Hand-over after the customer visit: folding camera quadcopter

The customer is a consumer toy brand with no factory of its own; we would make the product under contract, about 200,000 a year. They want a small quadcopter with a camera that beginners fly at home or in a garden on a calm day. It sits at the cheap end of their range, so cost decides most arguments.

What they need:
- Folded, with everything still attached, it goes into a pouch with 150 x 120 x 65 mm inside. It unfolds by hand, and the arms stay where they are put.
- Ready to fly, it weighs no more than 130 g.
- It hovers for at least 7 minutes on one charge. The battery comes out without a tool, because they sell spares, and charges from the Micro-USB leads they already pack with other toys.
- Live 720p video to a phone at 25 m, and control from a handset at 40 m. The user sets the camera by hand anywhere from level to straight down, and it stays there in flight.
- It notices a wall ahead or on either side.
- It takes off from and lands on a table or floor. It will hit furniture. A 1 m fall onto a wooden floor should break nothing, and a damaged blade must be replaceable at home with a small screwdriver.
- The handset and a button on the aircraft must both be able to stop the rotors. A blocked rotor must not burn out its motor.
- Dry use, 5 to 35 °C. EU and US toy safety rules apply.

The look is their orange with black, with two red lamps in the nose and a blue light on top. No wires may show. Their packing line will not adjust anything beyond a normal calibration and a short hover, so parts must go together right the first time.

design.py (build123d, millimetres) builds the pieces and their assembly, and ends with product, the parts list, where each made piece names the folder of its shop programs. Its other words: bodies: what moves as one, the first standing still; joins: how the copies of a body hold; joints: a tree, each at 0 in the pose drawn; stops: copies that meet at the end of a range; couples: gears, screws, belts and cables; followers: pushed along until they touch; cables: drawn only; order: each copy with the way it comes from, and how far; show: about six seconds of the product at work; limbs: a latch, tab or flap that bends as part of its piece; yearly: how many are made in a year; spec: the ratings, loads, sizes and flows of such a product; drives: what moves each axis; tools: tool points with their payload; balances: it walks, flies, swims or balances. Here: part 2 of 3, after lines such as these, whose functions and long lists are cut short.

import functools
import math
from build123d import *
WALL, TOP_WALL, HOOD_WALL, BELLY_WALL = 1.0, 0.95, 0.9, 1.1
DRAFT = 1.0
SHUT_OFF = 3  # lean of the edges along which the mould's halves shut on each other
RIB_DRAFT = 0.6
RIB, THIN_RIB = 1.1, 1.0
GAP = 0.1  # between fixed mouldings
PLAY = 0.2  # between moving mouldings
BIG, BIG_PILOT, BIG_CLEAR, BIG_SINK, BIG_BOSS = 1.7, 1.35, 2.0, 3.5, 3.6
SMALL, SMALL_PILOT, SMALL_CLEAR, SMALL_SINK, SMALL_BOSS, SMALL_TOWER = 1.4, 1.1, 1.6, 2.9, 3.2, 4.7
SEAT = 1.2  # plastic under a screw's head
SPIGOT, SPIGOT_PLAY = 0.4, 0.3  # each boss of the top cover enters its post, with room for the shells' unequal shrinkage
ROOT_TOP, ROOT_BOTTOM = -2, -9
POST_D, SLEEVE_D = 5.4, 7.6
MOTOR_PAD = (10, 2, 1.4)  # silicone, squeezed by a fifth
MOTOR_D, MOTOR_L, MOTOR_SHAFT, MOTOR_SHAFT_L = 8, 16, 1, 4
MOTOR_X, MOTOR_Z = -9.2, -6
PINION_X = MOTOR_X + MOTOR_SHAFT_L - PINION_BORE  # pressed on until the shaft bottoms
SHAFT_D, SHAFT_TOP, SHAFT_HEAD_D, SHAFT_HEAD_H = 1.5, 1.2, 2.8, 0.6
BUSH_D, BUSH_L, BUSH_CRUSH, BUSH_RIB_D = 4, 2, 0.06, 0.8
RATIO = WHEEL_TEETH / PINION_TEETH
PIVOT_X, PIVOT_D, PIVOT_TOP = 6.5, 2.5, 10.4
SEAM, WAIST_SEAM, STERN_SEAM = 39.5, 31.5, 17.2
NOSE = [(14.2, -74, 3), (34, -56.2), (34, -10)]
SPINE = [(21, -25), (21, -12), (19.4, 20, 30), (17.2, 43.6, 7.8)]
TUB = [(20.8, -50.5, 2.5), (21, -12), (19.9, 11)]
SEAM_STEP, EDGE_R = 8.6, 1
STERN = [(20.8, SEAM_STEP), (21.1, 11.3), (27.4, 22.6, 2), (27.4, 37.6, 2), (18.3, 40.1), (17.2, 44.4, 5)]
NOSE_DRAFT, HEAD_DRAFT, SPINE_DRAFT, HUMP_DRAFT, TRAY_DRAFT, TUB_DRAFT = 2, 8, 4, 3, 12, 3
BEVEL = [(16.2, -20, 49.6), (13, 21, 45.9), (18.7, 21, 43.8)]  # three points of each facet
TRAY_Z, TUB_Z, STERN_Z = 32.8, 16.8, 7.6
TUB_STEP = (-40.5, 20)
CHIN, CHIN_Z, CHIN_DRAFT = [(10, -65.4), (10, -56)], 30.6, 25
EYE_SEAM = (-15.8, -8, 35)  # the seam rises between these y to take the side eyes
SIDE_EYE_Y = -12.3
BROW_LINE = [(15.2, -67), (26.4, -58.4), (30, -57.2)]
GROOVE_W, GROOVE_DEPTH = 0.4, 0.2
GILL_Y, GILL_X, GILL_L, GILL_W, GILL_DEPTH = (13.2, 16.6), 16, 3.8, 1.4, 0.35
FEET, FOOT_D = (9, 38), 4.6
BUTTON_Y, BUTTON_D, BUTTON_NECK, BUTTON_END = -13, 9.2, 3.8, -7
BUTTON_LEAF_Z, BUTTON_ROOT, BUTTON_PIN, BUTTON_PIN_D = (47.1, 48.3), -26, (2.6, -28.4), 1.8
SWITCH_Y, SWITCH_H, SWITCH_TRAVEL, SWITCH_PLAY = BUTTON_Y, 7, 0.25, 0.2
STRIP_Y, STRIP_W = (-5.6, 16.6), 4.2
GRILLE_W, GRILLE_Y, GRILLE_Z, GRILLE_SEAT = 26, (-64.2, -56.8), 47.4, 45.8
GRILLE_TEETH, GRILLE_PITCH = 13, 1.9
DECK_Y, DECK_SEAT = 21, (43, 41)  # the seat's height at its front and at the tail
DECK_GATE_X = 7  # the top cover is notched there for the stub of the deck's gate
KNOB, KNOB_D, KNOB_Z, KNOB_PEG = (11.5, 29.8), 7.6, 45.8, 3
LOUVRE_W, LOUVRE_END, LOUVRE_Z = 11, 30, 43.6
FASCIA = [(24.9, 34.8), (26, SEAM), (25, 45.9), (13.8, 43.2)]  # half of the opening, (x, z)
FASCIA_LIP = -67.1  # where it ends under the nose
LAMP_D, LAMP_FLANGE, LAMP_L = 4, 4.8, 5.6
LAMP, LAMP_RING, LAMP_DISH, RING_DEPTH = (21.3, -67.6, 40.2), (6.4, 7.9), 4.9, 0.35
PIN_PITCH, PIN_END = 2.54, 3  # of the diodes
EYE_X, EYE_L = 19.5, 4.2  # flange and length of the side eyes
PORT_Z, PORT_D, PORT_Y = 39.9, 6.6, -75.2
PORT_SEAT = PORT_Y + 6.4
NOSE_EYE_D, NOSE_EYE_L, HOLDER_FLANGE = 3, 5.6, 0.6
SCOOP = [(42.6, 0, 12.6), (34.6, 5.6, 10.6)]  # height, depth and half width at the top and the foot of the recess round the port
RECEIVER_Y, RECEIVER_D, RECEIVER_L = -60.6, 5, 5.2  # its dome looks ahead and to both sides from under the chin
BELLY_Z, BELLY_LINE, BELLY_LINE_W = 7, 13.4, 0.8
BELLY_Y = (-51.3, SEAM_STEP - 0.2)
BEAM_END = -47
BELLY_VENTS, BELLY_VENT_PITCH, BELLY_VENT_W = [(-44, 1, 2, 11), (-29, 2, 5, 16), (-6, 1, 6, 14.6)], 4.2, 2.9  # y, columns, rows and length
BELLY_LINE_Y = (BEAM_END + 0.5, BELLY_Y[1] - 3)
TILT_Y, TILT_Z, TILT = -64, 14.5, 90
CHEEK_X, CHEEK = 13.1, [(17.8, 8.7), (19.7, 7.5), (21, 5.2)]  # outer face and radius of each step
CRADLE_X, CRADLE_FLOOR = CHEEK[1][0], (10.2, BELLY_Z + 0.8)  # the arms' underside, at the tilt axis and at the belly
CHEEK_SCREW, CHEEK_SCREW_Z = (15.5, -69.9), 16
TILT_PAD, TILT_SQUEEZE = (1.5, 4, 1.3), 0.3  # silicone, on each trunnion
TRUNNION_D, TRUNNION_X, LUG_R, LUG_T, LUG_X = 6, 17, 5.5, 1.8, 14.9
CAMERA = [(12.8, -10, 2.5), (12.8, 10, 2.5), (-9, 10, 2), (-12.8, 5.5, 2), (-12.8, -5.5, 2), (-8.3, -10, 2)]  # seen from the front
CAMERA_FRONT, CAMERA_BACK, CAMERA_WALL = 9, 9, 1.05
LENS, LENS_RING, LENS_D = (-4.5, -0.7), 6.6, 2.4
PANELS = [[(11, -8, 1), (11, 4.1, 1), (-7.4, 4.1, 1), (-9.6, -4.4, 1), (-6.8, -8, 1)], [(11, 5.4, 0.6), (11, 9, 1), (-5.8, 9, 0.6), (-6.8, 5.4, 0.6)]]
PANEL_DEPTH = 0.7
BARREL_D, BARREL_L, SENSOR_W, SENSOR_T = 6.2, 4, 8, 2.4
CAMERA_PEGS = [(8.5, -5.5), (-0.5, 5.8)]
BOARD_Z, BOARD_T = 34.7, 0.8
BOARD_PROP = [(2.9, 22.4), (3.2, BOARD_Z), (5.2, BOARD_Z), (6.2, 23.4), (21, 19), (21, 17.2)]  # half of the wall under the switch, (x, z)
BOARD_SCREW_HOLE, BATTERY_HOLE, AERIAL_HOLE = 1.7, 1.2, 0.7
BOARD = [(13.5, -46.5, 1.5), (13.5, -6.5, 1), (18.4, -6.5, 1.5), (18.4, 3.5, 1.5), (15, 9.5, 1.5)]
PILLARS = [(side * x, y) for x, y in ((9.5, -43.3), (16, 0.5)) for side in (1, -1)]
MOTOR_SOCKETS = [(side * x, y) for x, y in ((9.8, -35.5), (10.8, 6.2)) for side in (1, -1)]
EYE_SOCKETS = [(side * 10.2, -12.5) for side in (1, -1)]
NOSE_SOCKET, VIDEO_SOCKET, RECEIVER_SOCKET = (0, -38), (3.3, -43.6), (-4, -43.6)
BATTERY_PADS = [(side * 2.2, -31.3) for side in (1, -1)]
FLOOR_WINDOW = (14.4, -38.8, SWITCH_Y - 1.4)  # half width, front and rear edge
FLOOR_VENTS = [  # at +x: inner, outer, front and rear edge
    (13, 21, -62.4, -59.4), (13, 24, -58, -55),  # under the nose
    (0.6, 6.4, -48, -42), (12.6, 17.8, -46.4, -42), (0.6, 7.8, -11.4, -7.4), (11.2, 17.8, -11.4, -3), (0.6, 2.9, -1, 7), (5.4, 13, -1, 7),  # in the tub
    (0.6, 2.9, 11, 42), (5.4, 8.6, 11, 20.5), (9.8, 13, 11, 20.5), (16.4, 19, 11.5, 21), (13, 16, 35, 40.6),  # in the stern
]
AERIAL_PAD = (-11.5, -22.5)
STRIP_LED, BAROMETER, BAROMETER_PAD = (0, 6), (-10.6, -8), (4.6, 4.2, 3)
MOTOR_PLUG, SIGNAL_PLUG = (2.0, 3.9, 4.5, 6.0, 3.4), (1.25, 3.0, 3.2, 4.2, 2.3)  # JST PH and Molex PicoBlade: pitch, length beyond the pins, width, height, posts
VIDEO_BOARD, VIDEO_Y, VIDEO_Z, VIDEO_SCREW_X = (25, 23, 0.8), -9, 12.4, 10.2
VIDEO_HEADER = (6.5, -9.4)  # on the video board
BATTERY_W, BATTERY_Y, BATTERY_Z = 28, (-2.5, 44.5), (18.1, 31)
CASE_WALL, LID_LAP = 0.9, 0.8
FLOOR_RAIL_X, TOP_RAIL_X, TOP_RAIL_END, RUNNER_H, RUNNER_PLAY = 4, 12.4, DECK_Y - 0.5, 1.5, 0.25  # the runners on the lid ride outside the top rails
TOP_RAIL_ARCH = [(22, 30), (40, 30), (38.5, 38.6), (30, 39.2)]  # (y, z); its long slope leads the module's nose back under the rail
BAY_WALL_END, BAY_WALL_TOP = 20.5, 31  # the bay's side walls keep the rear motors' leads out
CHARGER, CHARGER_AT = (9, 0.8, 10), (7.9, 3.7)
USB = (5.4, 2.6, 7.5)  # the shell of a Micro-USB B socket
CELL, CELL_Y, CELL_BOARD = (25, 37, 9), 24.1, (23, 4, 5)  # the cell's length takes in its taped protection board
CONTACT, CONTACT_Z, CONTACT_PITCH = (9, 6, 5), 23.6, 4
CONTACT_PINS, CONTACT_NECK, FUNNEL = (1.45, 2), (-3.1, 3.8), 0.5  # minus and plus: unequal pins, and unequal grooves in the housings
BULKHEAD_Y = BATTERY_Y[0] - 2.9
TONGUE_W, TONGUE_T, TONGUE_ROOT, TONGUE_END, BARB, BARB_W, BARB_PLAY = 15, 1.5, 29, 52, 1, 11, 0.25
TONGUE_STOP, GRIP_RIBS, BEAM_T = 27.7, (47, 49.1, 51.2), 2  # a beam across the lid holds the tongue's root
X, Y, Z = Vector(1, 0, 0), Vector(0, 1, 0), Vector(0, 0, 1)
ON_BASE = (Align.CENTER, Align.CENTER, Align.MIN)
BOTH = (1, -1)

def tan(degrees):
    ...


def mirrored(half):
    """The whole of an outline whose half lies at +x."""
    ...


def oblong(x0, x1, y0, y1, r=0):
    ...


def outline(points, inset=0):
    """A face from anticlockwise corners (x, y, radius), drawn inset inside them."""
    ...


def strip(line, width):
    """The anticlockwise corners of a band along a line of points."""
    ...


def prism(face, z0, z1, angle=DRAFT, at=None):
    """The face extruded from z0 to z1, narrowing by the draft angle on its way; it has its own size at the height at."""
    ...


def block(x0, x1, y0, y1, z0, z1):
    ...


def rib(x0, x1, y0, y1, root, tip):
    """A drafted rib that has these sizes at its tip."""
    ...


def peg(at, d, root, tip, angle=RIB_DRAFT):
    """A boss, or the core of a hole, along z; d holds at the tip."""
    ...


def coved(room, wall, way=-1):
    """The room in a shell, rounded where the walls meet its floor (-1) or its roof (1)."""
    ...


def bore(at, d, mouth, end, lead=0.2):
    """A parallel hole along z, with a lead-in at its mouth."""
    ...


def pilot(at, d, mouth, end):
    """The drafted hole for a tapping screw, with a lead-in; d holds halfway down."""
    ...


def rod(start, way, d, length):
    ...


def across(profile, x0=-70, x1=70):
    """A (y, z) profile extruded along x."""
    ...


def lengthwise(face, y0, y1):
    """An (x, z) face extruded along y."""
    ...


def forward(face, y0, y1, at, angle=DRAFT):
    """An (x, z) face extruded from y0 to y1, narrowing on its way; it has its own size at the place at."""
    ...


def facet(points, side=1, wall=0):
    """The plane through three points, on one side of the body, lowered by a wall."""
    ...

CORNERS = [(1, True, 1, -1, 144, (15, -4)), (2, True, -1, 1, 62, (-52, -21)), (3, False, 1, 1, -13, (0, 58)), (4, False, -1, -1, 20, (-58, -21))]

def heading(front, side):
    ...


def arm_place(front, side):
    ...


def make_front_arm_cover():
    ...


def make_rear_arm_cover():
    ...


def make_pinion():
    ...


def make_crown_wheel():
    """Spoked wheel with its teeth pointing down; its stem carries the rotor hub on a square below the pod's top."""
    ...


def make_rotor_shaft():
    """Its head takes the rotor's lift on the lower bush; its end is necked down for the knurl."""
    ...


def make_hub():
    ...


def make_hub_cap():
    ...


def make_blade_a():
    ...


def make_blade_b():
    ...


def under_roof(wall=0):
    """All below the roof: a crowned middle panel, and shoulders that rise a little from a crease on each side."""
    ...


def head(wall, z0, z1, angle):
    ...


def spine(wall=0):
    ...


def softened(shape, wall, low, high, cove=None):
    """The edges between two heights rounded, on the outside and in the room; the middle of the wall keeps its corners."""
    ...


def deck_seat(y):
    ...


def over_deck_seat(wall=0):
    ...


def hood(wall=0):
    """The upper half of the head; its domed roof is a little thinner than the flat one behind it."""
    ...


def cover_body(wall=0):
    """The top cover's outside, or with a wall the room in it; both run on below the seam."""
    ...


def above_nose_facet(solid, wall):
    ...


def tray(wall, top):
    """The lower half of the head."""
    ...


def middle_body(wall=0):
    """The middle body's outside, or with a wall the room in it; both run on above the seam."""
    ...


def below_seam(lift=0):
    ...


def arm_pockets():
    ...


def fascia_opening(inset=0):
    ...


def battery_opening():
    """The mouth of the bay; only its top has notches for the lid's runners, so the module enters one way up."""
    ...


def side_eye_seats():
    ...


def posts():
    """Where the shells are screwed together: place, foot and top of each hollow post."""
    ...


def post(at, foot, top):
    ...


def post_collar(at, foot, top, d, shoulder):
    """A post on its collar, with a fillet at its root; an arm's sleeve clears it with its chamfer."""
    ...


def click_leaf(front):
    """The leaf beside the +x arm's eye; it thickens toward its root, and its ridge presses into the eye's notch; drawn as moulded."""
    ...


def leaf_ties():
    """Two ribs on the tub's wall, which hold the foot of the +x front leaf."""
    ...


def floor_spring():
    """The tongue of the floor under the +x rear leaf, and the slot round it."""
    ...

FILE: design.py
def bay_ribs():
    """The floor rail, ramped at the mouth, and the side wall of the bay at +x."""
    tail, rail, side = STERN[-1][1], BATTERY_Z[0] - 0.05, BATTERY_W / 2 + PLAY + WALL / 2
    above_floor = across([(-20, TUB_Z + 0.5), (SEAM_STEP + 0.5, TUB_Z + 0.5), (SEAM_STEP + 0.9, STERN_Z + 0.5), (tail - 0.9, STERN_Z + 0.5), (tail - 0.5, STERN_SEAM),
                          (tail - 4, rail), (BAY_WALL_END + 1, rail), (BAY_WALL_END + 1, 40), (SEAM_STEP + 4, 40), (SEAM_STEP - 2, CONTACT_Z - 1), (-20, CONTACT_Z - 1)])
    wall = [(side, PILLARS[2][1]), (side, BAY_WALL_END - 3), (side + 0.6, BAY_WALL_END)]
    return [rib(FLOOR_RAIL_X - THIN_RIB / 2, FLOOR_RAIL_X + THIN_RIB / 2, BATTERY_Y[0], tail, STERN_Z, rail) & above_floor,
            prism(outline(strip(wall, WALL)), STERN_Z, BAY_WALL_TOP, 0.5, at=BAY_WALL_TOP) & above_floor]


def board_prop():
    """A wall across the tub that carries the board under the power switch; the battery's leads pass through its middle."""
    profile = lengthwise(outline(mirrored(BOARD_PROP[::-1])), SWITCH_Y - 2, SWITCH_Y + 2)
    return rib(-25, 25, SWITCH_Y - RIB / 2, SWITCH_Y + RIB / 2, TUB_Z, BOARD_Z) & profile & (middle_body(WALL / 2) + block(-10, 10, -20, 0, 20, 40))


def brow_groove():
    left = [(x, y + GROOVE_W / 2) for x, y in BROW_LINE]
    right = [(x, y - GROOVE_W / 2) for x, y in BROW_LINE]
    return prism(outline([*[(-x, y) for x, y in right[::-1]], *right, *left[::-1], *[(-x, y) for x, y in left]]), 30, 55, 0)


def strip_plan(inset=0):
    return outline(oblong(-STRIP_W / 2, STRIP_W / 2, *STRIP_Y, 1.6), inset)


def grille_plan(inset=0):
    return outline(oblong(-GRILLE_W / 2, GRILLE_W / 2, GRILLE_Y[0], GRILLE_Y[1] - 0.8, 1.4), inset)


def grille_teeth(width, y0, y1, z0, z1):
    return [block(x - width / 2, x + width / 2, y0, y1, z0, z1) for x in ((k - (GRILLE_TEETH - 1) / 2) * GRILLE_PITCH for k in range(GRILLE_TEETH))]


def button_plan(grow):
    with BuildSketch() as plan:
        with Locations((0, BUTTON_Y)):
            Circle(BUTTON_D / 2 + grow)
            Rectangle(BUTTON_NECK + 2 * grow, BUTTON_END - BUTTON_Y + grow, align=(Align.CENTER, Align.MIN))
    return plan.face()


def button_pins():
    return [(side * BUTTON_PIN[0], BUTTON_PIN[1]) for side in BOTH]


def make_power_button():
    """The cap hangs on a leaf that is bonded onto two pins under the roof; its stem works the switch."""
    low, high = BUTTON_LEAF_Z
    with BuildPart() as part:
        add(prism(button_plan(0), low, 55, 0) & under_roof())
        ring = peg((0, BUTTON_Y), 5.8, 45, 55, 0) - peg((0, BUTTON_Y), 4.2, 45, 55, 0) - block(-1.2, 1.2, BUTTON_Y, 0, 45, 55)
        add([mark - under_roof(0.3) for mark in (ring, block(-0.4, 0.4, BUTTON_Y - 0.8, BUTTON_Y + 3.2, 45, 55))], mode=Mode.SUBTRACT)
        with BuildSketch(Plane.XY.offset(low)):  # leaf, anchor and stem
            add(outline(oblong(-2, 2, BUTTON_ROOT - 1, BUTTON_Y - 3.5)))
            with Locations((0, BUTTON_PIN[1])):
                SlotCenterToCenter(2 * BUTTON_PIN[0], 2 * (BUTTON_ROOT - BUTTON_PIN[1]) - 0.4)
        extrude(amount=high - low)
        add(peg((0, SWITCH_Y), 2, low, BOARD_Z + BOARD_T + SWITCH_H + SWITCH_PLAY, DRAFT))
        add([bore(at, BUTTON_PIN_D + GAP, high, low - 1, 0.1) for at in button_pins()], mode=Mode.SUBTRACT)
    return part.part


def deck_gate_notch():
    high = DECK_SEAT[0] + 1.5
    return across([(DECK_Y - 2, 40), (DECK_Y + 0.8, 40), (DECK_Y + 0.8, DECK_SEAT[0]), (DECK_Y, high), (DECK_Y - 2, high)], DECK_GATE_X - 1.8, DECK_GATE_X + 1.8)


def make_top_cover():
    half_wall = cover_body(WALL / 2)
    with BuildPart() as part:
        add(cover_body())
        add(cover_body(TOP_WALL), mode=Mode.SUBTRACT)
        add(below_seam(), mode=Mode.SUBTRACT)
        add([*arm_pockets(), fascia_opening(), battery_opening(), *side_eye_seats()], mode=Mode.SUBTRACT)
        # screw bosses, ribs that keep the arms' eyes down, stops for the fascia, and the battery's top rails
        inside = [peg(at, BIG_BOSS, 52, top - SPIGOT) for at, _, top in posts()]
        inside += [rib(x - RIB / 2, x + RIB / 2, y - 4, y + 4, top + 16, top) for (x, y), _, top in posts()[:4]]
        inside += [rib(side * 8 - RIB / 2, side * 8 + RIB / 2, NOSE[0][1] + 2.75, NOSE[0][1] + 5.5, 48, SCOOP[0][0] - 0.8) for side in BOTH]
        inside += [rib(side * (TOP_RAIL_X - THIN_RIB), side * TOP_RAIL_X, TOP_RAIL_END, SPINE[-1][1], 52, BATTERY_Z[1] + PLAY) - across(TOP_RAIL_ARCH) for side in BOTH]
        inside += [rib(side * 18.9, side * 25, SEAM_STEP + 0.1, SEAM_STEP + 1.2, 46, STERN_SEAM) for side in BOTH]
        inside += [peg(at, 3, 52, BUTTON_LEAF_Z[1]) + peg(at, BUTTON_PIN_D, 50, BUTTON_LEAF_Z[0] - 0.6, 0) for at in button_pins()]
        inside += [prism(outline(oblong(-GRILLE_W / 2, GRILLE_W / 2, *GRILLE_Y, 1), -WALL), 52, GRILLE_SEAT, at=GRILLE_SEAT)]
        add([solid for feature in inside for solid in (feature & half_wall).solids()])
        add([pilot(at, BIG_PILOT, top - SPIGOT, top + 5.5) for at, _, top in posts()], mode=Mode.SUBTRACT)
        windows = [oblong(-9.4, 9.4, DECK_Y + 0.6, SPINE[-1][1] - 2.6, 2), *[oblong(side * 14.9 - 1.4, side * 14.9 + 1.4, DECK_Y + 0.6, 37, 1) for side in BOTH]]
        add([*[prism(outline(window), 48, 38) for window in windows], deck_gate_notch()], mode=Mode.SUBTRACT)  # under the tail deck
        add([peg((side * KNOB[0], KNOB[1]), KNOB_PEG, deck_seat(KNOB[1]) - 0.5, KNOB_Z - 1.6, 0) for side in BOTH])
        # windows for the grille, the light strip and the button
        add([prism(grille_plan(), 40, 55, 0), *grille_teeth(RIB + GAP, GRILLE_Y[1] - 2, GRILLE_Y[1], 40, 55), prism(strip_plan(), 40, 55, 0)], mode=Mode.SUBTRACT)
        add(prism(button_plan(PLAY), 46, 55, 0), mode=Mode.SUBTRACT)
        # shallow lines: the brow, and two gills on each bevel
        add(brow_groove() - hood(GROOVE_DEPTH), mode=Mode.SUBTRACT)
        for side in BOTH:
            gills = [prism(outline(oblong(side * GILL_X - GILL_L / 2, side * GILL_X + GILL_L / 2, y - GILL_W / 2, y + GILL_W / 2, 0.5)), 43, 55, 0) for y in GILL_Y]
            add([gill.split(facet(BEVEL, side, GILL_DEPTH), Keep.TOP) for gill in gills], mode=Mode.SUBTRACT)
    return part.part


def floor_under(y):
    return next(z for end, z in ((TUB[0][1], TRAY_Z), TUB_STEP, (SEAM_STEP, TUB_Z), (math.inf, STERN_Z)) if y < end)


def step_notches():
    """They let air from the belly's vents reach the battery."""
    return both_sides([rib(5.6, 12.8, SEAM_STEP - 3, SEAM_STEP + 2, TUB_Z + 2, STERN_Z + WALL + 0.6)])


def middle_body_sinks():
    """The holes that are cored from below."""
    sinks = [peg(at, BIG_SINK, foot - 1, top - SPIGOT - SEAT) for at, foot, top in posts()]
    return sinks + [pilot(at, SMALL_PILOT, floor_under(at[1]), floor_under(at[1]) + 4.6) for at in PILLARS]


def make_middle_body():
    floor, (contact_w, _, contact_h) = TUB_Z + WALL, CONTACT
    with BuildPart() as part:
        add(middle_body())
        add(middle_body(WALL), mode=Mode.SUBTRACT)
        add(below_seam(), mode=Mode.INTERSECT)
        add([*arm_pockets(), fascia_opening(), *side_eye_seats()], mode=Mode.SUBTRACT)
        add([(brow_groove() & block(side * 26, side * 40, -70, -50, 30, 50)) - middle_body(GROOVE_DEPTH) for side in BOTH], mode=Mode.SUBTRACT)
        # window and vents in the floors
        add(prism(outline(oblong(-FLOOR_WINDOW[0], *FLOOR_WINDOW, 3)), floor + 0.1, TUB_Z - 0.1), mode=Mode.SUBTRACT)
        add(both_sides([prism(outline(oblong(*vent, 1)), floor_under(vent[2]) + WALL + 0.1, floor_under(vent[2]) - 0.1) for vent in FLOOR_VENTS]), mode=Mode.SUBTRACT)
        add(step_notches(), mode=Mode.SUBTRACT)
        # hinge posts, pillars and prop for the board, detent leaves, battery bay with its stops, plug holder and rear feet
        add([post(*each) for each in posts()])
        collars = [post_collar(at, foot, top, SLEEVE_D + 0.2, top - ROOT_TOP + ROOT_BOTTOM - 1.5 * GAP) for at, foot, top in posts()[:4]]
        add([collar - block(-20.3, 20.3, -40, 0, 30, 45) for collar in collars])
        add([post_collar(at, foot, top, POST_D + 1.2, foot + WALL) for at, foot, top in posts()[4:]])
        add([peg(at, SMALL_BOSS, floor_under(at[1]) + 0.5, BOARD_Z) for at in PILLARS])
        add([rib(x, math.copysign(19, x), y - RIB / 2, y + RIB / 2, floor - 0.5, WAIST_SEAM - 8) for x, y in PILLARS[2:]])
        tongue, slot = floor_spring()
        add(both_sides([tongue, click_leaf(False), click_leaf(True), *leaf_ties(), *bay_ribs()]))
        add(both_sides([slot]), mode=Mode.SUBTRACT)
        add(board_prop())
        stop = across([(SWITCH_Y, floor - 0.5), (BATTERY_Y[0], floor - 0.5), (BATTERY_Y[0], CONTACT_Z - 1), (BULKHEAD_Y, CONTACT_Z - 1), (SWITCH_Y, floor + 2)])
        add(both_sides([rib(9, 9 + RIB, SWITCH_Y, BATTERY_Y[0] - GAP, floor - 0.5, CONTACT_Z) & stop]))
        add(rib(-contact_w / 2 - 2.5, contact_w / 2 + 2.5, BULKHEAD_Y - 0.6, BULKHEAD_Y + 0.6, floor - 0.5, CONTACT_Z + contact_h / 2))
        add(block(CONTACT_NECK[0] - 0.06, CONTACT_NECK[1] + 0.06, BULKHEAD_Y - 2, BULKHEAD_Y + 2, CONTACT_Z - contact_h / 2, 30), mode=Mode.SUBTRACT)
        add([peg((side * FEET[0], FEET[1]), FOOT_D, STERN_Z + 0.5, 0, 5) for side in BOTH])
        fillet(part.edges().group_by(Axis.Z)[0], 0.8)
        add([peg((side * FEET[0], FEET[1]), FOOT_D - 2 * WALL, STERN_Z + WALL + 0.1, WALL + 0.2, 5) for side in BOTH], mode=Mode.SUBTRACT)
        add(middle_body_sinks(), mode=Mode.SUBTRACT)
        for at, _, top in posts():
            with Locations((*at, top)):
                CounterBoreHole(BIG_CLEAR / 2, (BIG_BOSS + SPIGOT_PLAY) / 2, SPIGOT, depth=3)
        add([pilot(at, SMALL_PILOT, BOARD_Z, BOARD_Z - 5) for at in PILLARS], mode=Mode.SUBTRACT)
        with Locations((0, RECEIVER_Y, CHIN_Z + WALL + 0.1)):
            Hole(RECEIVER_D / 2 + 0.06, 2)
    return part.part


@functools.cache
def nose_body(wall):
    """The nose alone, both shells in one, at a depth under its skin."""
    return (head(wall, SEAM, 54, HEAD_DRAFT) & under_roof(wall)) + tray(wall, SEAM)


def lamp_seat_y():
    return LAMP[1] + LAMP_L - 2.2


def lamp_rings(side):
    """A shallow dish and a groove round a lamp."""
    inner, outer, dish = (rod((side * LAMP[0], -60, LAMP[2]), -Y, d, 20) for d in (*LAMP_RING, LAMP_DISH))
    return [solid - nose_body(RING_DEPTH) for solid in (outer - inner, dish)]


def diode_seats():
    return [*[(side * LAMP[0], lamp_seat_y(), LAMP[2]) for side in BOTH], (0, PORT_SEAT, PORT_Z)]


def lamp_seats():
    """Room for the diodes' flanges."""
    return [rod(at, Y, LAMP_FLANGE + 0.3, 6) for at in diode_seats()[:2]]


def scoop(wall=0):
    """The recess round the port, which sinks from the brow to the chin and flares toward the front; or that and its wall."""
    (top, top_depth, top_half), (foot, foot_depth, foot_half) = SCOOP
    sections = []
    for share in (-0.3, 1.3):
        z, y, half = top + share * (foot - top), NOSE[0][1] + top_depth + share * (foot_depth - top_depth) + 1.25 * wall, top_half + share * (foot_half - top_half) + 0.5 * wall
        sections.append(Wire.make_polygon([(half + 8, y - 12, z), (half, y, z), (-half, y, z), (-half - 8, y - 12, z)]))
    return Solid.make_loft(sections, ruled=True)


def behind_fascia():
    depth = 2.4 * WALL
    room = head(depth, SEAM, 60, HEAD_DRAFT) + above_nose_facet(head(depth, SEAM, 25, TRAY_DRAFT), 1.3 * WALL)
    return room - scoop(WALL) + block(-20.6, 20.6, FASCIA_LIP - GAP, -50, 30, 36)


def make_nose_fascia():
    """Fills the nose's opening; its rim lies behind both shells, which trap it."""
    low = FASCIA[0][1] + GAP
    with BuildPart() as part:
        add(nose_body(0.05) & fascia_opening(GAP))
        add(nose_body(WALL + GAP + 0.05) & forward(outline(oblong(-27, 27, low, 50)), -60, -80, -67))
        add([behind_fascia(), scoop()], mode=Mode.SUBTRACT)
        split(bisect_by=Plane.XZ.offset(62))
        add([Rot(90, 0, 0) * peg((0, PORT_Z), PORT_D - 0.6, -PORT_Y - 3, -PORT_Y, 4), rod((0, PORT_Y + 3, PORT_Z), Y, PORT_D - 0.6 + 6 * tan(4), PORT_SEAT - PORT_Y - 3)])
        for side in BOTH:
            add(Rot(90, 0, 0) * peg((side * LAMP[0], LAMP[2]), LAMP_D + 2.4, 5 - lamp_seat_y(), -lamp_seat_y(), 2) & nose_body(WALL + 0.3))
            add(lamp_rings(side), mode=Mode.SUBTRACT)
        add(lamp_seats(), mode=Mode.SUBTRACT)
        add([rod(at, -Y, LAMP_D + 0.12, 8) for at in diode_seats()], mode=Mode.SUBTRACT)
        add(Rot(90, 0, 0) * peg((0, PORT_Z), LAMP_D - 0.1, -PORT_Y, -PORT_Y - 2.6, 6), mode=Mode.SUBTRACT)
    return part.part


def make_grille():
    with BuildPart() as part:
        add(prism(grille_plan(GAP), GRILLE_SEAT, GRILLE_Z, 0))
        add(prism(outline(oblong(-GRILLE_W / 2, GRILLE_W / 2, *GRILLE_Y, 1), -0.8), GRILLE_SEAT, GRILLE_SEAT - 1.2))  # flange
        add(grille_teeth(RIB, GRILLE_Y[1] - 2.6, GRILLE_Y[1] - 0.05, GRILLE_SEAT, GRILLE_Z + 1.3))
        add(across([(GRILLE_Y[1] - 2.7, GRILLE_Z), (GRILLE_Y[1] - 0.6, GRILLE_Z + 1.4), (GRILLE_Y[1] - 2.7, GRILLE_Z + 1.4)]), mode=Mode.SUBTRACT)
        add(prism(grille_plan(1.25), GRILLE_SEAT - 1.2, GRILLE_Z - 1.2), mode=Mode.SUBTRACT)
    return part.part


def make_light_strip():
    with BuildPart() as part:
        add(prism(strip_plan(GAP), 40, 55, 0) & under_roof())
        add(prism(strip_plan(-0.7), 40, 55, 0) & under_roof(TOP_WALL + 0.02))  # flange
        add(under_roof(2 * TOP_WALL + GAP), mode=Mode.SUBTRACT)
    return part.part


def make_tail_deck():
    (knob_x, knob_y), tail = KNOB, SPINE[-1][1]
    sections = [(DECK_Y + GAP, 13, 45.9, 19.5, 43.8), (tail, 11, 42.4, 19.5, 41.7)]  # y, and x and z of the bevel's upper and lower edge
    with BuildPart() as part:
        loft([Pos(0, y, 0) * Rot(90, 0, 0) * outline(mirrored([(x1, 38), (x1, z1), (x0, z0)])) for y, x0, z0, x1, z1 in sections], ruled=True)
        for side in BOTH:  # a low ridge runs from each knob to the tail
            loft([Pos(side * x, y, 0) * Rot(90, 0, 0) * outline([(4, z - 1.6), (1.5, z), (-1.5, z), (-4, z - 1.6)]) for x, y, z in ((knob_x, knob_y, 45), (10, tail, 43.1))], ruled=True)
        add(spine(), mode=Mode.INTERSECT)
        knobs = [peg((side * knob_x, knob_y), KNOB_D, 42, KNOB_Z, 5) for side in BOTH]
        add([knob.fillet(0.5, [knob.edges().sort_by(Axis.Z)[-1]]) for knob in knobs])
        add(over_deck_seat(), mode=Mode.INTERSECT)
        add([peg((side * knob_x, knob_y), KNOB_D - 3.4, KNOB_Z + 0.1, KNOB_Z - 0.4, 50) for side in BOTH], mode=Mode.SUBTRACT)
        add([rib(side * (knob_x + 2.4), side * (knob_x + 5), knob_y - 2, knob_y + 0.5, KNOB_Z + 1, KNOB_Z - 1.2) for side in BOTH], mode=Mode.SUBTRACT)
        # the louvre: a ramp that sinks toward the tail, with three ribs
        ramp = [(DECK_Y, 45.6), (LOUVRE_END, LOUVRE_Z - 0.3), (LOUVRE_END + 0.2, 48), (DECK_Y, 48)]
        pitch = (LOUVRE_W + 0.8) / 4
        add([across(ramp, x, x + pitch - 0.8) for x in (k * pitch - LOUVRE_W / 2 for k in range(4))], mode=Mode.SUBTRACT)
        add(across([(y, z + 0.4) for y, z in ramp], -LOUVRE_W / 2, LOUVRE_W / 2), mode=Mode.SUBTRACT)
        add(prism(outline(oblong(-6.5, 6.5, DECK_Y + 1.4, LOUVRE_END, 1)), 40, 46) & across([(20, 40), (32, 40), (32, LOUVRE_Z - 1.9), (20, 44.5)]), mode=Mode.SUBTRACT)
        add([prism(outline(oblong(side * 12.4 - 4.6, side * 12.4 + 4.6, DECK_Y + 1.4, knob_y - 3.4, 1)), 40, 43.6) for side in BOTH], mode=Mode.SUBTRACT)
        hollow = oblong(-7, 7, LOUVRE_END + 1.6, tail - 4, 1), oblong(-12, 12, knob_y + 3.2, tail - 3, 1.5)
        add([prism(outline(plan), 40, 46) & across([(30, 40), (42, 40), (42, 41.5), (30, 43.3)]) for plan in hollow], mode=Mode.SUBTRACT)
        add([peg((side * knob_x, knob_y), KNOB_PEG + GAP, 40, KNOB_Z - 1.4, 0) for side in BOTH], mode=Mode.SUBTRACT)
    return part.part


# ---------------------------------------------------------------- belly and camera
def tilt_rod(x0, x1, d):
    return rod((x0, TILT_Y, TILT_Z), X, d, x1 - x0)


def cradle_arm(way):
    """The lower (-1) or upper (1) half of the +x cheek, with its arm."""
    far = TILT_Z + way * 10
    with BuildPart() as part:
        for x, r in CHEEK:
            disc = tilt_rod(CHEEK_X - 1, x, 2 * r)
            add(disc.fillet(0.6, [disc.edges().filter_by(GeomType.CIRCLE).sort_by(Axis.X)[-1]]) & prism(outline(oblong(CHEEK_X, x + 0.02, TILT_Y - 12, TILT_Y + 12)), TILT_Z, far))
        end = BELLY_Y[0] + 2.5
        side_view = [(TILT_Y, TILT_Z), (end, TILT_Z), (end, TUB_STEP[1]), (TILT_Y, TUB_STEP[1])] if way > 0 else [(TILT_Y, TILT_Z), (end, TILT_Z), (end, CRADLE_FLOOR[1]), (TILT_Y, CRADLE_FLOOR[0])]
        add(across(side_view) & prism(outline(oblong(CHEEK_X, CRADLE_X, TILT_Y - 1, end + 1)), TILT_Z, far))
    return part.part

def cheek_hollows(way):
    """Trunnion seat, pocket for the stop lug and coring of the +x cheek."""
    x0, x1 = LUG_X - 0.3, TRUNNION_X + 0.3
    slot = lambda y0, y1, x0=x0, x1=x1: prism(outline(oblong(x0, x1, y0, y1)), TILT_Z - way, TILT_Z + way * 10, RIB_DRAFT, at=TILT_Z + way * LUG_R)
    seat, disc = tilt_rod(CHEEK_X - 1, x0 + 0.1, TRUNNION_D + GAP), tilt_rod(x0 - 1, x1 + 2, 2 * LUG_R + 1.6)
    domes = [tilt_rod(x0, x, 2 * (r - 1.3)) & slot(TILT_Y - 3.3, TILT_Y + 4.9, x1 - 0.2, x - 1.3) for x, r in CHEEK[1:]]
    if way > 0:
        return [seat, disc & slot(TILT_Y - 3.3, TILT_Y + 3.6), *domes, rib(x0 - 0.3, CRADLE_X - 1.2, TILT_Y + LUG_R + 0.6, BEAM_END - 1.2, TILT_Z - 1, TUB_STEP[1] - WALL)]
    sweep = (disc & block(0, 30, TILT_Y - LUG_T, 0, 0, 30)) + tilt_rod(x0 - 1, x1 + 1, TRUNNION_D + 0.4)
    over_floor = across([(TILT_Y, CRADLE_FLOOR[0] + 1.3), (BELLY_Y[0] + 3, CRADLE_FLOOR[1] + 1.3), (BELLY_Y[0] + 3, 20), (TILT_Y, 20)])
    return [seat, sweep & slot(-80, 0), *domes, rib(x0 - 0.3, CRADLE_X - 1.4, TILT_Y + LUG_R + 2, BELLY_Y[0] + 3, TILT_Z + 1, BELLY_Z) & over_floor]


def both_sides(solids):
    return [*solids, *[solid.mirror(Plane.YZ) for solid in solids]]


def belly_body(wall=0):
    plan = [(TUB[0][0], BELLY_Y[0] - 0.9, 2.5), TUB[1], (20.1, BELLY_Y[1] + 0.7, 2.5)]
    return softened(prism(outline(mirrored(plan), wall), TUB_STEP[1] + 1 + wall, BELLY_Z + wall, TUB_DRAFT, at=WAIST_SEAM), wall, 0, TILT_Z)


def below_belly_rim():
    step_y, step_z = TUB_STEP
    return across([(-90, TILT_Z), (BEAM_END + 0.1, TILT_Z), (BEAM_END + 0.4, step_z), (step_y - 0.2, step_z), (step_y, TUB_Z), (40, TUB_Z), (40, -30), (-90, -30)])


def belly_sinks():
    return [peg(at, SMALL_SINK, BELLY_Z - 1, floor_under(at[1]) - SEAT) for at in PILLARS]


def belly_notches():
    """For the camera's ribbon, and where the stern closes the belly's rear."""
    return [block(-7, 4, BELLY_Y[0] - 1, BELLY_Y[0] + 3, TILT_Z - 1.2, 20), rib(-16, 16, BELLY_Y[1] - 3, BELLY_Y[1] + 1, 20, STERN_Z + 1)]


def make_belly():
    with BuildPart() as part:
        add(belly_body())
        add(both_sides([cradle_arm(-1)]))
        add(belly_body(BELLY_WALL), mode=Mode.SUBTRACT)
        add(below_belly_rim(), mode=Mode.INTERSECT)
        add(block(-25, 25, *BELLY_LINE_Y, BELLY_LINE, BELLY_LINE + BELLY_LINE_W) - belly_body(GROOVE_DEPTH), mode=Mode.SUBTRACT)
        add(both_sides(cheek_hollows(-1)), mode=Mode.SUBTRACT)
        # screw towers, bosses for the video board, notches and vents
        add([peg(at, SMALL_TOWER, BELLY_Z + 0.5, floor_under(at[1])) & belly_body(WALL / 2) for at in PILLARS])
        add([rib(x, math.copysign(21, x), y - 1.9, y + 1.9, BELLY_Z, TUB_Z) & belly_body(WALL / 2) for x, y in PILLARS[2:]])
        add([peg((side * VIDEO_SCREW_X, VIDEO_Y), SMALL_BOSS, BELLY_Z + 0.5, VIDEO_Z) for side in BOTH])
        add([pilot((side * VIDEO_SCREW_X, VIDEO_Y), SMALL_PILOT, VIDEO_Z, BELLY_Z + 1.2) for side in BOTH], mode=Mode.SUBTRACT)
        add([pilot((side * CHEEK_SCREW[0], CHEEK_SCREW[1]), SMALL_PILOT, TILT_Z, TILT_Z - 4.1) for side in BOTH], mode=Mode.SUBTRACT)
        add([*belly_sinks(), *[peg(at, SMALL_CLEAR, 0, 25, 0) for at in PILLARS]], mode=Mode.SUBTRACT)
        add(belly_notches(), mode=Mode.SUBTRACT)
        with BuildSketch(Plane.XY.offset(BELLY_Z)):
            for y, columns, rows, length in BELLY_VENTS:
                with Locations((0, y)), GridLocations(length + 1.6, BELLY_VENT_PITCH, columns, rows):
                    SlotOverall(length, BELLY_VENT_W)
            with Locations((0, VIDEO_Y - 2)), GridLocations(30, 1, 2, 1):
                SlotOverall(13, BELLY_VENT_W, rotation=90)
        extrude(amount=BELLY_WALL + 0.05, mode=Mode.SUBTRACT)
    return part.part


def cheek_sinks():
    return [peg((side * CHEEK_SCREW[0], CHEEK_SCREW[1]), SMALL_SINK, 25, CHEEK_SCREW_Z) for side in BOTH]


PAD_SEAT_Z = TILT_Z + TRUNNION_D / 2 + TILT_PAD[2] - TILT_SQUEEZE


def pad_pockets():
    """Room for the friction pads over the trunnions."""
    return both_sides([block(CHEEK_X - 1, LUG_X, TILT_Y - TILT_PAD[1] / 2 - PLAY, TILT_Y + TILT_PAD[1] / 2 + PLAY, TILT_Z, PAD_SEAT_Z)])


def make_cradle_cap():
    """The upper halves of both cheeks on a cross beam; it is screwed down solid, and two silicone pads give the camera its friction."""
    with BuildPart() as part:
        add(both_sides([cradle_arm(1)]))
        add(prism(outline(oblong(-CRADLE_X, CRADLE_X, BELLY_Y[0], BEAM_END)), TILT_Z, TUB_STEP[1]))
        add([*both_sides(cheek_hollows(1)), rib(-LUG_X, LUG_X, BELLY_Y[0] + 1.2, BEAM_END - 1.2, TILT_Z - 1, TUB_STEP[1] - WALL)], mode=Mode.SUBTRACT)
        add(rib(-CHEEK_X, CHEEK_X, BEAM_END - 2, BEAM_END + 1, TILT_Z - 1, TUB_STEP[1] - WALL), mode=Mode.SUBTRACT)  # the beam is open behind
        add([*pad_pockets(), *cheek_sinks(), *[peg((side * CHEEK_SCREW[0], CHEEK_SCREW[1]), SMALL_CLEAR, 10, 25, 0) for side in BOTH]], mode=Mode.SUBTRACT)
    return part.part


# The camera's pieces: the origin is on the tilt axis, z is the line of sight, y is up.
def camera_body(way, wall=0):
    depth = (CAMERA_FRONT if way > 0 else CAMERA_BACK) - wall * (1 + PANEL_DEPTH * (way > 0))
    body = prism(outline(CAMERA, wall), -way * wall, way * depth, 2, at=0)
    if way > 0:
        return body if wall else body.chamfer(0.6, None, body.faces().sort_by(Axis.Z)[-1].edges())
    rounded = Rot(0, 90, 0) * prism(outline(oblong(-5, CAMERA_BACK, -10, 10, 5), wall), -20, 20, 0)
    return prism(outline(CAMERA, wall), wall, -depth - 1, 2, at=0) & (rounded + block(-20, 20, -12, 12, -3, 3))


def trunnion_halves(way):
    return rod((-TRUNNION_X, 0, 0), X, TRUNNION_D, 2 * TRUNNION_X) & block(-30, 30, -10, 10, 0, way * 10)


def trunnion_cores():
    return [rod((side * 10, 0, 0), X * side, TRUNNION_D - 2.4, TRUNNION_X - 11.2) for side in BOTH]


def make_camera_front():
    inside = CAMERA_FRONT - PANEL_DEPTH - WALL
    with BuildPart() as part:
        add([camera_body(1), trunnion_halves(1)])
        add([block(side * LUG_X, side * TRUNNION_X, -LUG_R, 0, 0, LUG_T) for side in BOTH])  # stop lugs
        add(coved(camera_body(1, WALL), WALL, 1), mode=Mode.SUBTRACT)
        add(trunnion_cores(), mode=Mode.SUBTRACT)
        add([prism(outline(panel), CAMERA_FRONT + 0.1, CAMERA_FRONT - PANEL_DEPTH, 20) for panel in PANELS], mode=Mode.SUBTRACT)
        add(peg(LENS, LENS_RING, CAMERA_FRONT, inside + 0.8, 0) - peg(LENS, LENS_RING - 1, CAMERA_FRONT, inside, 0), mode=Mode.SUBTRACT)
        # sleeve for the lens barrel, two cheeks that hold the sensor square, and sockets for the back's pegs
        for side in BOTH:
            x, tip = LENS[0] + side * (SENSOR_W / 2 + 0.04), inside - BARREL_L - 1.6
            cheek = rib(x, x + side * WALL, LENS[1] - SENSOR_W / 2 + 1.2, LENS[1] + SENSOR_W / 2 - 1.2, inside + 0.3, tip)
            add(cheek.chamfer(0.3, None, [cheek.edges().group_by(Axis.Z)[0].sort_by(Axis.X)[0 if side > 0 else -1]]))
        add([peg(LENS, BARREL_D + 2, inside + 0.3, inside - 3), *[peg(at, 3.8, inside + 0.3, 0) for at in CAMERA_PEGS]])
        add([bore(LENS, BARREL_D + 0.12, inside - 3, inside), peg(LENS, LENS_D + 0.1, 0, 12, 0), *[bore(at, 1.72, 0, inside) for at in CAMERA_PEGS]], mode=Mode.SUBTRACT)
    return part.part


def make_camera_back():
    with BuildPart() as part:
        add([camera_body(-1), trunnion_halves(-1)])
        add(camera_body(-1, CAMERA_WALL), mode=Mode.SUBTRACT)
        add(trunnion_cores(), mode=Mode.SUBTRACT)
        # pegs, and the slot for the ribbon
        add([peg(at, 2.4, -CAMERA_BACK, 0) & camera_body(-1, WALL / 2) for at in CAMERA_PEGS])
        add([peg(at, 1.6, 0, 2.2, 0) + peg(at, 1.2, 2.2, 2.55, 30) for at in CAMERA_PEGS])
        add(block(-7.5, 1.5, -1.3, -0.1, -12, -5), mode=Mode.SUBTRACT)
    return part.part


# ---------------------------------------------------------------- battery module and flight board
LID_Z = BATTERY_Z[1] - TOP_WALL


def battery_plan(inset=0):
    return outline(oblong(-BATTERY_W / 2, BATTERY_W / 2, *BATTERY_Y, 2), inset)


USB_AT = (BATTERY_W / 2 - 0.3, CHARGER_AT[1] - (CHARGER[1] + USB[1]) / 2, BATTERY_Z[0] + CASE_WALL + CHARGER[2] / 2)  # the middle of its mouth


def battery_notches():
    """For the power socket, the tongue and the charging socket."""
    (_, y, z), (_, wide, high) = USB_AT, USB
    sill = z - high / 2 - GAP
    return [block(CONTACT_NECK[0] - 0.02, CONTACT_NECK[1] + 0.02, BATTERY_Y[0] - 1, BATTERY_Y[0] + 2, CONTACT_Z - CONTACT[2] / 2, 35),
            block(-TONGUE_W / 2 - 0.4, TONGUE_W / 2 + 0.4, BATTERY_Y[1] - 2, BATTERY_Y[1] + 1, TONGUE_STOP, 35),
            prism(outline(oblong(BATTERY_W / 2 - 1.5, BATTERY_W / 2 + 1, y - wide / 2 - GAP, y + wide / 2 + GAP)), 35, sill, SHUT_OFF, at=sill)]


def grip_ribs(z, way):
    return [across([(y - 0.7, z), (y + 0.7, z), (y + 0.5, z + way * 0.6), (y - 0.5, z + way * 0.6)], 0.4 - TONGUE_W / 2, TONGUE_W / 2 - 0.4) for y in GRIP_RIBS]


def over_heel():
    """All above the heel's slope, which leaves the tongue room to dip."""
    return across([(BATTERY_Y[1] - 0.5, TONGUE_STOP - 1.6), (TONGUE_END + 1, BATTERY_Z[0] + 1.5), (TONGUE_END + 1, 40), (BATTERY_Y[1] - 0.5, 40)])


def heel(wall=0):
    """The grip under the tongue, or the room in it: a scoop that stands out of the stern."""
    plan = outline(oblong(-TONGUE_W / 2, TONGUE_W / 2, BATTERY_Y[1] - 2 - wall, TONGUE_END), wall)
    body = prism(plan, LID_Z, BATTERY_Z[0] + wall, RIB_DRAFT, at=BATTERY_Z[0])
    if not wall:
        return body - over_heel()
    room = (body - prism(battery_plan(), LID_Z, BATTERY_Z[0], RIB_DRAFT)).solid()
    return room.fillet(wall / 2, room.edges() - room.faces().sort_by(Axis.Z)[-1].edges())


def make_battery_case():
    floor, (x, y), (w, t, _) = BATTERY_Z[0] + CASE_WALL, CHARGER_AT, CHARGER
    with BuildPart() as part:
        add(prism(battery_plan(), LID_Z, BATTERY_Z[0], RIB_DRAFT))
        fillet(part.faces().sort_by(Axis.Z)[0].edges(), 1.5 * CASE_WALL)
        add([heel(), *grip_ribs(BATTERY_Z[0], -1)])
        add([coved(prism(battery_plan(CASE_WALL), LID_Z, floor, RIB_DRAFT), CASE_WALL), heel(CASE_WALL), *battery_notches()], mode=Mode.SUBTRACT)
        add(rib(-5, 5, CELL_Y - CELL[1] / 2 + 1, CELL_Y - CELL[1] / 2 + 1 + RIB, BATTERY_Z[0] + 0.5, BATTERY_Z[0] + 2.3))
        # a corner that takes the push on the charging board
        corner = [(x - w / 2 - CASE_WALL / 2 - 0.03, y - t / 2), (x - w / 2 - CASE_WALL / 2 - 0.03, y + (t + CASE_WALL) / 2 + 0.03), (x + w / 2 + 1, y + (t + CASE_WALL) / 2 + 0.03)]
        add(prism(outline(strip(corner, CASE_WALL)), floor - 0.4, floor + 2.8, 0))
    return part.part


BARB_Y = SPINE[-1][1] - TOP_WALL - BARB_PLAY


def make_battery_lid():
    """Its tongue latches behind the tail wall; thumb and finger pinch it toward the case's heel, and draw the module out."""
    top, inside, (_, usb_y, usb_z), (_, usb_w, usb_h) = BATTERY_Z[1], BATTERY_W / 2 - CASE_WALL - 0.05, USB_AT, USB
    x, (front, rear) = TOP_RAIL_X + RUNNER_PLAY, BATTERY_Y
    runner = [(x, rear - 2), (x, front + 5), (x + 0.3, front + 1.6), (x + RIB, front + 1.6), (x + RIB, rear - 2)]
    with BuildPart() as part:
        add(prism(battery_plan(), LID_Z, top, 3))
        add(across([(TONGUE_ROOT - 1, top - TONGUE_T), (TONGUE_END, top - TONGUE_T), (TONGUE_END, top), (TONGUE_ROOT - 1, top)], -TONGUE_W / 2, TONGUE_W / 2))
        add(across([(TONGUE_ROOT - 8, LID_Z), (TONGUE_ROOT - 4, top - BEAM_T), (TONGUE_ROOT - 1, top - BEAM_T), (TONGUE_ROOT, top - TONGUE_T), (TONGUE_ROOT + 0.05, LID_Z)], -inside, inside))
        add([block(side * TONGUE_W / 2, side * (TONGUE_W / 2 + 1), TONGUE_ROOT, TONGUE_END, 0, 40) for side in BOTH], mode=Mode.SUBTRACT)
        add(across([(BARB_Y - 3.6, top), (BARB_Y, top), (BARB_Y, top + PLAY + BARB), (BARB_Y - 0.6, top + PLAY + BARB)], -BARB_W / 2, BARB_W / 2))
        add([*grip_ribs(top, 1), *both_sides([prism(outline(runner), top, top + RUNNER_H)])])
        # a lip laps the case's flanks, and is solvent-bonded to them and to the rim
        add(both_sides([rib(inside, inside - THIN_RIB, usb_y + usb_w + 1, BATTERY_Y[1] - 3, LID_Z + 0.1, LID_Z - LID_LAP)]))
        # keepers over both sockets, and the hole for the charging lamp
        add(rib(CONTACT_NECK[0] + 0.15, CONTACT_NECK[1] - 0.15, BATTERY_Y[0] + 0.1, BATTERY_Y[0] + 1.3, LID_Z + 0.1, CONTACT_Z + CONTACT[2] / 2))
        add(rib(BATTERY_W / 2 - 1.3, BATTERY_W / 2 - 0.1, usb_y - usb_w / 2 - 0.35, usb_y + usb_w / 2 + 0.35, LID_Z + 0.1, usb_z + usb_h / 2 + GAP))
        with Locations((CHARGER_AT[0] - 2, usb_y, top)):
            Hole(0.7)
    return part.part


def pins(at, count, pitch):
    return [(at[0] + (k - (count - 1) / 2) * pitch, at[1]) for k in range(count)]


def board_holes():
    """Place and diameter of every screw hole and every hole for a socket's pin or a wire."""
    holes = [(at, BOARD_SCREW_HOLE) for at in PILLARS] + [(at, BATTERY_HOLE) for at in BATTERY_PADS] + [(AERIAL_PAD, AERIAL_HOLE)]
    holes += [(pin, 0.75) for at in MOTOR_SOCKETS for pin in pins(at, 2, MOTOR_PLUG[0])]
    sockets = [(at, 2) for at in EYE_SOCKETS] + [(NOSE_SOCKET, 6), (VIDEO_SOCKET, 4), (RECEIVER_SOCKET, 3)]
    return holes + [(pin, 0.5) for at, count in sockets for pin in pins(at, count, SIGNAL_PLUG[0])]


def make_flight_board():
    with BuildPart() as part:
        extrude(outline(mirrored(BOARD)), amount=BOARD_T)
        for at, d in board_holes():
            with Locations((*at, BOARD_T)):
                Hole(d / 2)
    return part.part


# ---------------------------------------------------------------- bought parts
def tapping_screw(d, length, head_d, head_h):
    with BuildPart() as part:
        with BuildSketch(Plane.XZ):
            Polygon((0, -length), (0.15, -length), (d / 2, 0.8 * d - length), (d / 2, 0), (head_d / 2, 0), (head_d / 2, 0.58 * head_h), (0.35 * head_d, head_h), (0, head_h), align=None)
        revolve(axis=Axis.Z)
        with Locations((0, 0, head_h)):
            Box(0.55 * head_d, 0.13 * head_d, head_h, mode=Mode.SUBTRACT)
            Box(0.13 * head_d, 0.55 * head_d, head_h, mode=Mode.SUBTRACT)
    return part.part


def make_body_screw():
    return tapping_screw(BIG, 6, 3.2, 1.41)


def make_cover_screw():
    return tapping_screw(SMALL, 5, 2.7, 1.16)


def make_hub_screw():
    return tapping_screw(SMALL, 6, 2.7, 1.16)


def make_video_board_screw():
    return tapping_screw(SMALL, 4, 2.7, 1.16)


def make_motor_can():
    with BuildPart() as part:
        with Locations((0, 0, -MOTOR_L)):
            Cylinder(MOTOR_D / 2, MOTOR_L, align=ON_BASE)
        fillet(part.edges().group_by(Axis.Z)[-1], 0.4)
        Cylinder(1.25, 0.5, align=ON_BASE)  # front bearing
        with Locations((0, 0, -MOTOR_L)):
            Cylinder(MOTOR_D / 2 - 0.5, 0.8, mode=Mode.SUBTRACT)  # the brush cap lies inside the rim
        with Locations((0, 0, 0.5)):
            Hole(MOTOR_SHAFT / 2 + 0.03, MOTOR_L - 1.5)
    return part.part


def make_motor_shaft():
    with BuildPart() as part:
        with Locations((0, 0, 3 - MOTOR_L)):
            Cylinder(MOTOR_SHAFT / 2, MOTOR_SHAFT_L + MOTOR_L - 3, align=ON_BASE)
        chamfer(part.edges().group_by(Axis.Z)[-1], 0.1)
    return part.part


def make_motor_pad():
    """Presses the can into the cover's saddles."""
    with BuildPart() as part:
        Box(*MOTOR_PAD, align=(Align.CENTER, Align.CENTER, Align.MAX))
    return part.part


def make_tilt_pad():
    """Brakes a trunnion of the camera."""
    with BuildPart() as part:
        Box(*TILT_PAD, align=(Align.CENTER, Align.CENTER, Align.MAX))
    return part.part


def make_bush():
    with BuildPart() as part:
        Cylinder(BUSH_D / 2, BUSH_L, align=ON_BASE)
        Hole(SHAFT_D / 2 + 0.018)
        chamfer(part.edges().filter_by(GeomType.CIRCLE), 0.12)
    return part.part


def diode(length, d=LAMP_D, legs=2):
    """An LED or a receiver in a round case, with its leads clipped; the flange's front lies on z = 0."""
    with BuildPart() as part:
        with Locations((0, 0, -1)):
            Cylinder((d + LAMP_FLANGE - LAMP_D) / 2, 1, align=ON_BASE)
            Cylinder(d / 2, length, align=ON_BASE)
        fillet(part.edges().group_by(Axis.Z)[-1], d / 2 - 0.1)
        with Locations((0, 0, -1)), GridLocations(PIN_PITCH / (legs - 1), 1, legs, 1):
            Box(0.5, 0.5, PIN_END - 1, align=(Align.CENTER, Align.CENTER, Align.MAX))
    return part.part


def make_lamp():
    return diode(LAMP_L)


def make_side_eye():
    return diode(EYE_L)


def make_nose_eye():
    """An LED in a black holder, which keeps its light off the shell, and so from the receiver."""
    with BuildPart() as part:
        Cylinder(LAMP_D / 2, PORT_SEAT - PORT_Y - 0.3, align=ON_BASE)
        Cylinder(LAMP_FLANGE / 2, HOLDER_FLANGE, align=(Align.CENTER, Align.CENTER, Align.MAX))
        with Locations((0, 0, PORT_SEAT - PORT_Y)):
            Hole(NOSE_EYE_D / 2 + 0.1, PORT_SEAT - PORT_Y - 1)
        add(Pos(0, 0, -HOLDER_FLANGE) * diode(NOSE_EYE_L, NOSE_EYE_D))
    return part.part


def make_infrared_receiver():
    return diode(RECEIVER_L, RECEIVER_D, 3)


def make_camera_module():
    with BuildPart() as part:
        Cylinder(BARREL_D / 2, BARREL_L, align=(Align.CENTER, Align.CENTER, Align.MAX))
        with Locations((0, 0, -BARREL_L - SENSOR_T / 2)):
            Box(SENSOR_W, SENSOR_W, SENSOR_T)
    return part.part


def make_camera_lens():
    with BuildPart() as part:
        Cylinder(LENS_D / 2, WALL + 0.1, align=ON_BASE)
        fillet(part.edges().group_by(Axis.Z)[-1], 0.5)
    return part.part


def make_video_board():
    w, length, t = VIDEO_BOARD
    with BuildPart() as part:
        extrude(outline(oblong(-w / 2, w / 2, -length / 2, length / 2, 1.5)), amount=t)
        add([block(-7, 7, -4, 9, t, t + 2), block(-8, 2, -11, -7.5, t, t + 1.4)])  # shield can and ribbon socket
        add(Pos(*VIDEO_HEADER, t) * socket(4, SIGNAL_PLUG))
        with Locations(*[(side * VIDEO_SCREW_X, 0, t) for side in BOTH]):
            Hole(SMALL_CLEAR / 2)
    return part.part


def make_barometer_pad():
    """Open-cell foam that keeps rotor wash and light off the barometer."""
    with BuildPart() as part:
        Box(*BAROMETER_PAD, align=ON_BASE)
        Box(3, 3, 1.6, align=ON_BASE, mode=Mode.SUBTRACT)
    return part.part


def make_cell():
    w, length, t = CELL
    with BuildPart() as part:
        with Locations((0, CELL_BOARD[1] / 2, 0)):
            Box(w, length - CELL_BOARD[1], t, align=ON_BASE)
        fillet(part.edges().filter_by(Axis.Y), 2)
        with Locations((0, (CELL_BOARD[1] - length) / 2, t / 2)):
            Box(*CELL_BOARD)
    return part.part


def make_charging_board():
    """Stands on the case's floor, with its Micro-USB socket in the flank."""
    (w, t, h), (deep, wide, high) = CHARGER, USB
    mouth = USB_AT[0] - CHARGER_AT[0]
    with BuildPart() as part:
        Box(w, t, h, align=ON_BASE)
        add([block(mouth - deep, mouth, -t / 2 - wide, -t / 2, (h - high) / 2, (h + high) / 2), block(-1.5, 1.5, t / 2, t / 2 + 1, h / 2 - 1, h / 2 + 2)])
        add(block(mouth - 3.5, mouth, -t / 2 - wide / 2 - 0.925, -t / 2 - wide / 2 + 0.925, (h - 6.9) / 2, (h + 6.9) / 2), mode=Mode.SUBTRACT)  # takes the plug, 6.85 x 1.8
    return part.part


def contact_block(y0, y1, groove):
    """A two-pole housing; its grooves differ in depth, so that it enters the wall that holds it one way round."""
    w, _, h = CONTACT
    with BuildPart() as part:
        add(block(-w / 2, w / 2, y0, y1, -h / 2, h / 2))
        add([block(x, math.copysign(w, x), *groove, -h, h) for x in CONTACT_NECK], mode=Mode.SUBTRACT)
    return part.part


def contacts():
    return zip(pins((0, 0), 2, CONTACT_PITCH), CONTACT_PINS)


def make_battery_socket():
    """Its origin is in the case's front face; a funnel leads into each contact."""
    with BuildPart() as part:
        add(contact_block(-0.8, CONTACT[1] - 0.8, (-0.02, CASE_WALL + 0.12)))
        add([Rot(90, 0, 0) * bore(at, d + 0.05, 0.8, -4.6, FUNNEL) for at, d in contacts()], mode=Mode.SUBTRACT)
    return part.part


def make_battery_plug():
    """Its origin is in the middle of the wall that holds it; the pins are domed."""
    with BuildPart() as part:
        add(contact_block(-3, 1.9, (-0.7, 0.7)))
        add([rod((x, 1.9, 0), Y, d, 5) for (x, _), d in contacts()])
        fillet(part.edges().group_by(Axis.Y)[-1], 0.65)
    return part.part


def socket(count, kind):
    """A keyed upright wire-to-board header, standing on z = 0."""
    pitch, extra, w, h, posts = kind
    length = (count - 1) * pitch + extra
    with BuildPart() as part:
        Box(length, w, h, align=ON_BASE)
        add([block(0.5 - length / 2, length / 2 - 0.5, 0.5 - w / 2, w / 2 - 0.5, 1.2, h), block(-0.6, 0.6, 0, w, 2, h)], mode=Mode.SUBTRACT)
        add([peg(at, 0.3 * pitch, 0, -posts, 0) for at in pins((0, 0), count, pitch)])
    return part.part


def plug(count, kind):
    pitch, extra, w, h, _ = kind
    length = (count - 1) * pitch + extra
    with BuildPart() as part:
        add(block(0.49 - length / 2, length / 2 - 0.49, 0.49 - w / 2, w / 2 - 0.49, 1.2, h))
        add([block(-length / 2, length / 2, 0.49 - w / 2, w / 2 - 0.49, h, h + 1), block(-0.5, 0.5, 0, w / 2, 2.2, h)])
    return part.part


def make_switch_body():
    with BuildPart() as part:
        Box(6, 6, 3.5, align=ON_BASE)
        with GridLocations(7.5, 4.5, 2, 2):
            Box(1.6, 0.7, 0.3, align=ON_BASE)
        with Locations((0, 0, 3.5)):
            Hole(1.85, 1.3)
    return part.part


def make_switch_button():
    with BuildPart() as part:
        with Locations((0, 0, 2.7)):
            Cylinder(1.75, SWITCH_H - 2.7, align=ON_BASE)
        chamfer(part.edges().group_by(Axis.Z)[-1], 0.15)
    return part.part


# ---------------------------------------------------------------- where everything sits
BOARD_TOP = BOARD_Z + BOARD_T
CAMERA_PLACE = Location((0, TILT_Y, TILT_Z), (90, 0, 0))
LENS_PLACE = CAMERA_PLACE * Pos(*LENS, CAMERA_FRONT - PANEL_DEPTH - WALL)
FACING_FRONT, HEAD_DOWN = Rot(90, 0, 0), Rot(180, 0, 0)
LAMP_PLACES = [Pos(side * LAMP[0], lamp_seat_y(), LAMP[2]) * FACING_FRONT for side in BOTH]
PORT_PLACE = Pos(0, PORT_SEAT, PORT_Z) * FACING_FRONT
RECEIVER_PLACE = Pos(0, RECEIVER_Y, CHIN_Z + WALL) * HEAD_DOWN
HEADER_PLACE = Pos(VIDEO_HEADER[0], VIDEO_Y + VIDEO_HEADER[1], VIDEO_Z + VIDEO_BOARD[2])
EYE_PLACES = [Location(Plane((side * EYE_X, SIDE_EYE_Y, EYE_SEAM[2]), x_dir=Y, z_dir=X * side)) for side in BOTH]
ARM_PLACES = [arm_place(front, side) for _, front, side, *_ in CORNERS]
HUB_TURNS = [angle - heading(front, side) for _, front, side, _, angle, _ in CORNERS]
HUB_PLACES = [place * Rot(0, 0, turn) for place, turn in zip(ARM_PLACES, HUB_TURNS)]
MOTOR_PLACES = [place * Pos(MOTOR_X, 0, MOTOR_Z) * Rot(0, 90, 0) for place in ARM_PLACES]
PINION_PLACES = [place * Pos(0, 0, PINION_X - MOTOR_X) * Rot(0, 0, 180 + RATIO * turn) for place, turn in zip(MOTOR_PLACES, HUB_TURNS)]
BLADE_PLACES = {(n, k): hub * Rot(0, 0, 180 * k) * Pos(PIVOT_X, 0, 0) * Rot(0, 0, swings[k]) for (n, *_, swings), hub in zip(CORNERS, HUB_PLACES) for k in (0, 1)}
BLADE_NAMES = {(n, k): f"Blade {'B' if hand > 0 else 'A'}-{2 * (n > 2) + k + 1}" for n, _, _, hand, *_ in CORNERS for k in (0, 1)}
ARM_NAMES = ["Front left arm-1", "Front right arm-1", "Rear left arm-1", "Rear right arm-1"]
COVER_NAMES = ["Front arm cover-1", "Front arm cover-2", "Rear arm cover-1", "Rear arm cover-2"]

if __name__ == "__main__":
    front_cover, rear_cover, bush, motor_can, motor_shaft = make_front_arm_cover(), make_rear_arm_cover(), make_bush(), make_motor_can(), make_motor_shaft()
    pinion, crown_wheel, rotor_shaft, hub, hub_cap = make_pinion(), make_crown_wheel(), make_rotor_shaft(), make_hub(), make_hub_cap()
    blade_a, blade_b, lamp, side_eye, motor_pad = make_blade_a(), make_blade_b(), make_lamp(), make_side_eye(), make_motor_pad()
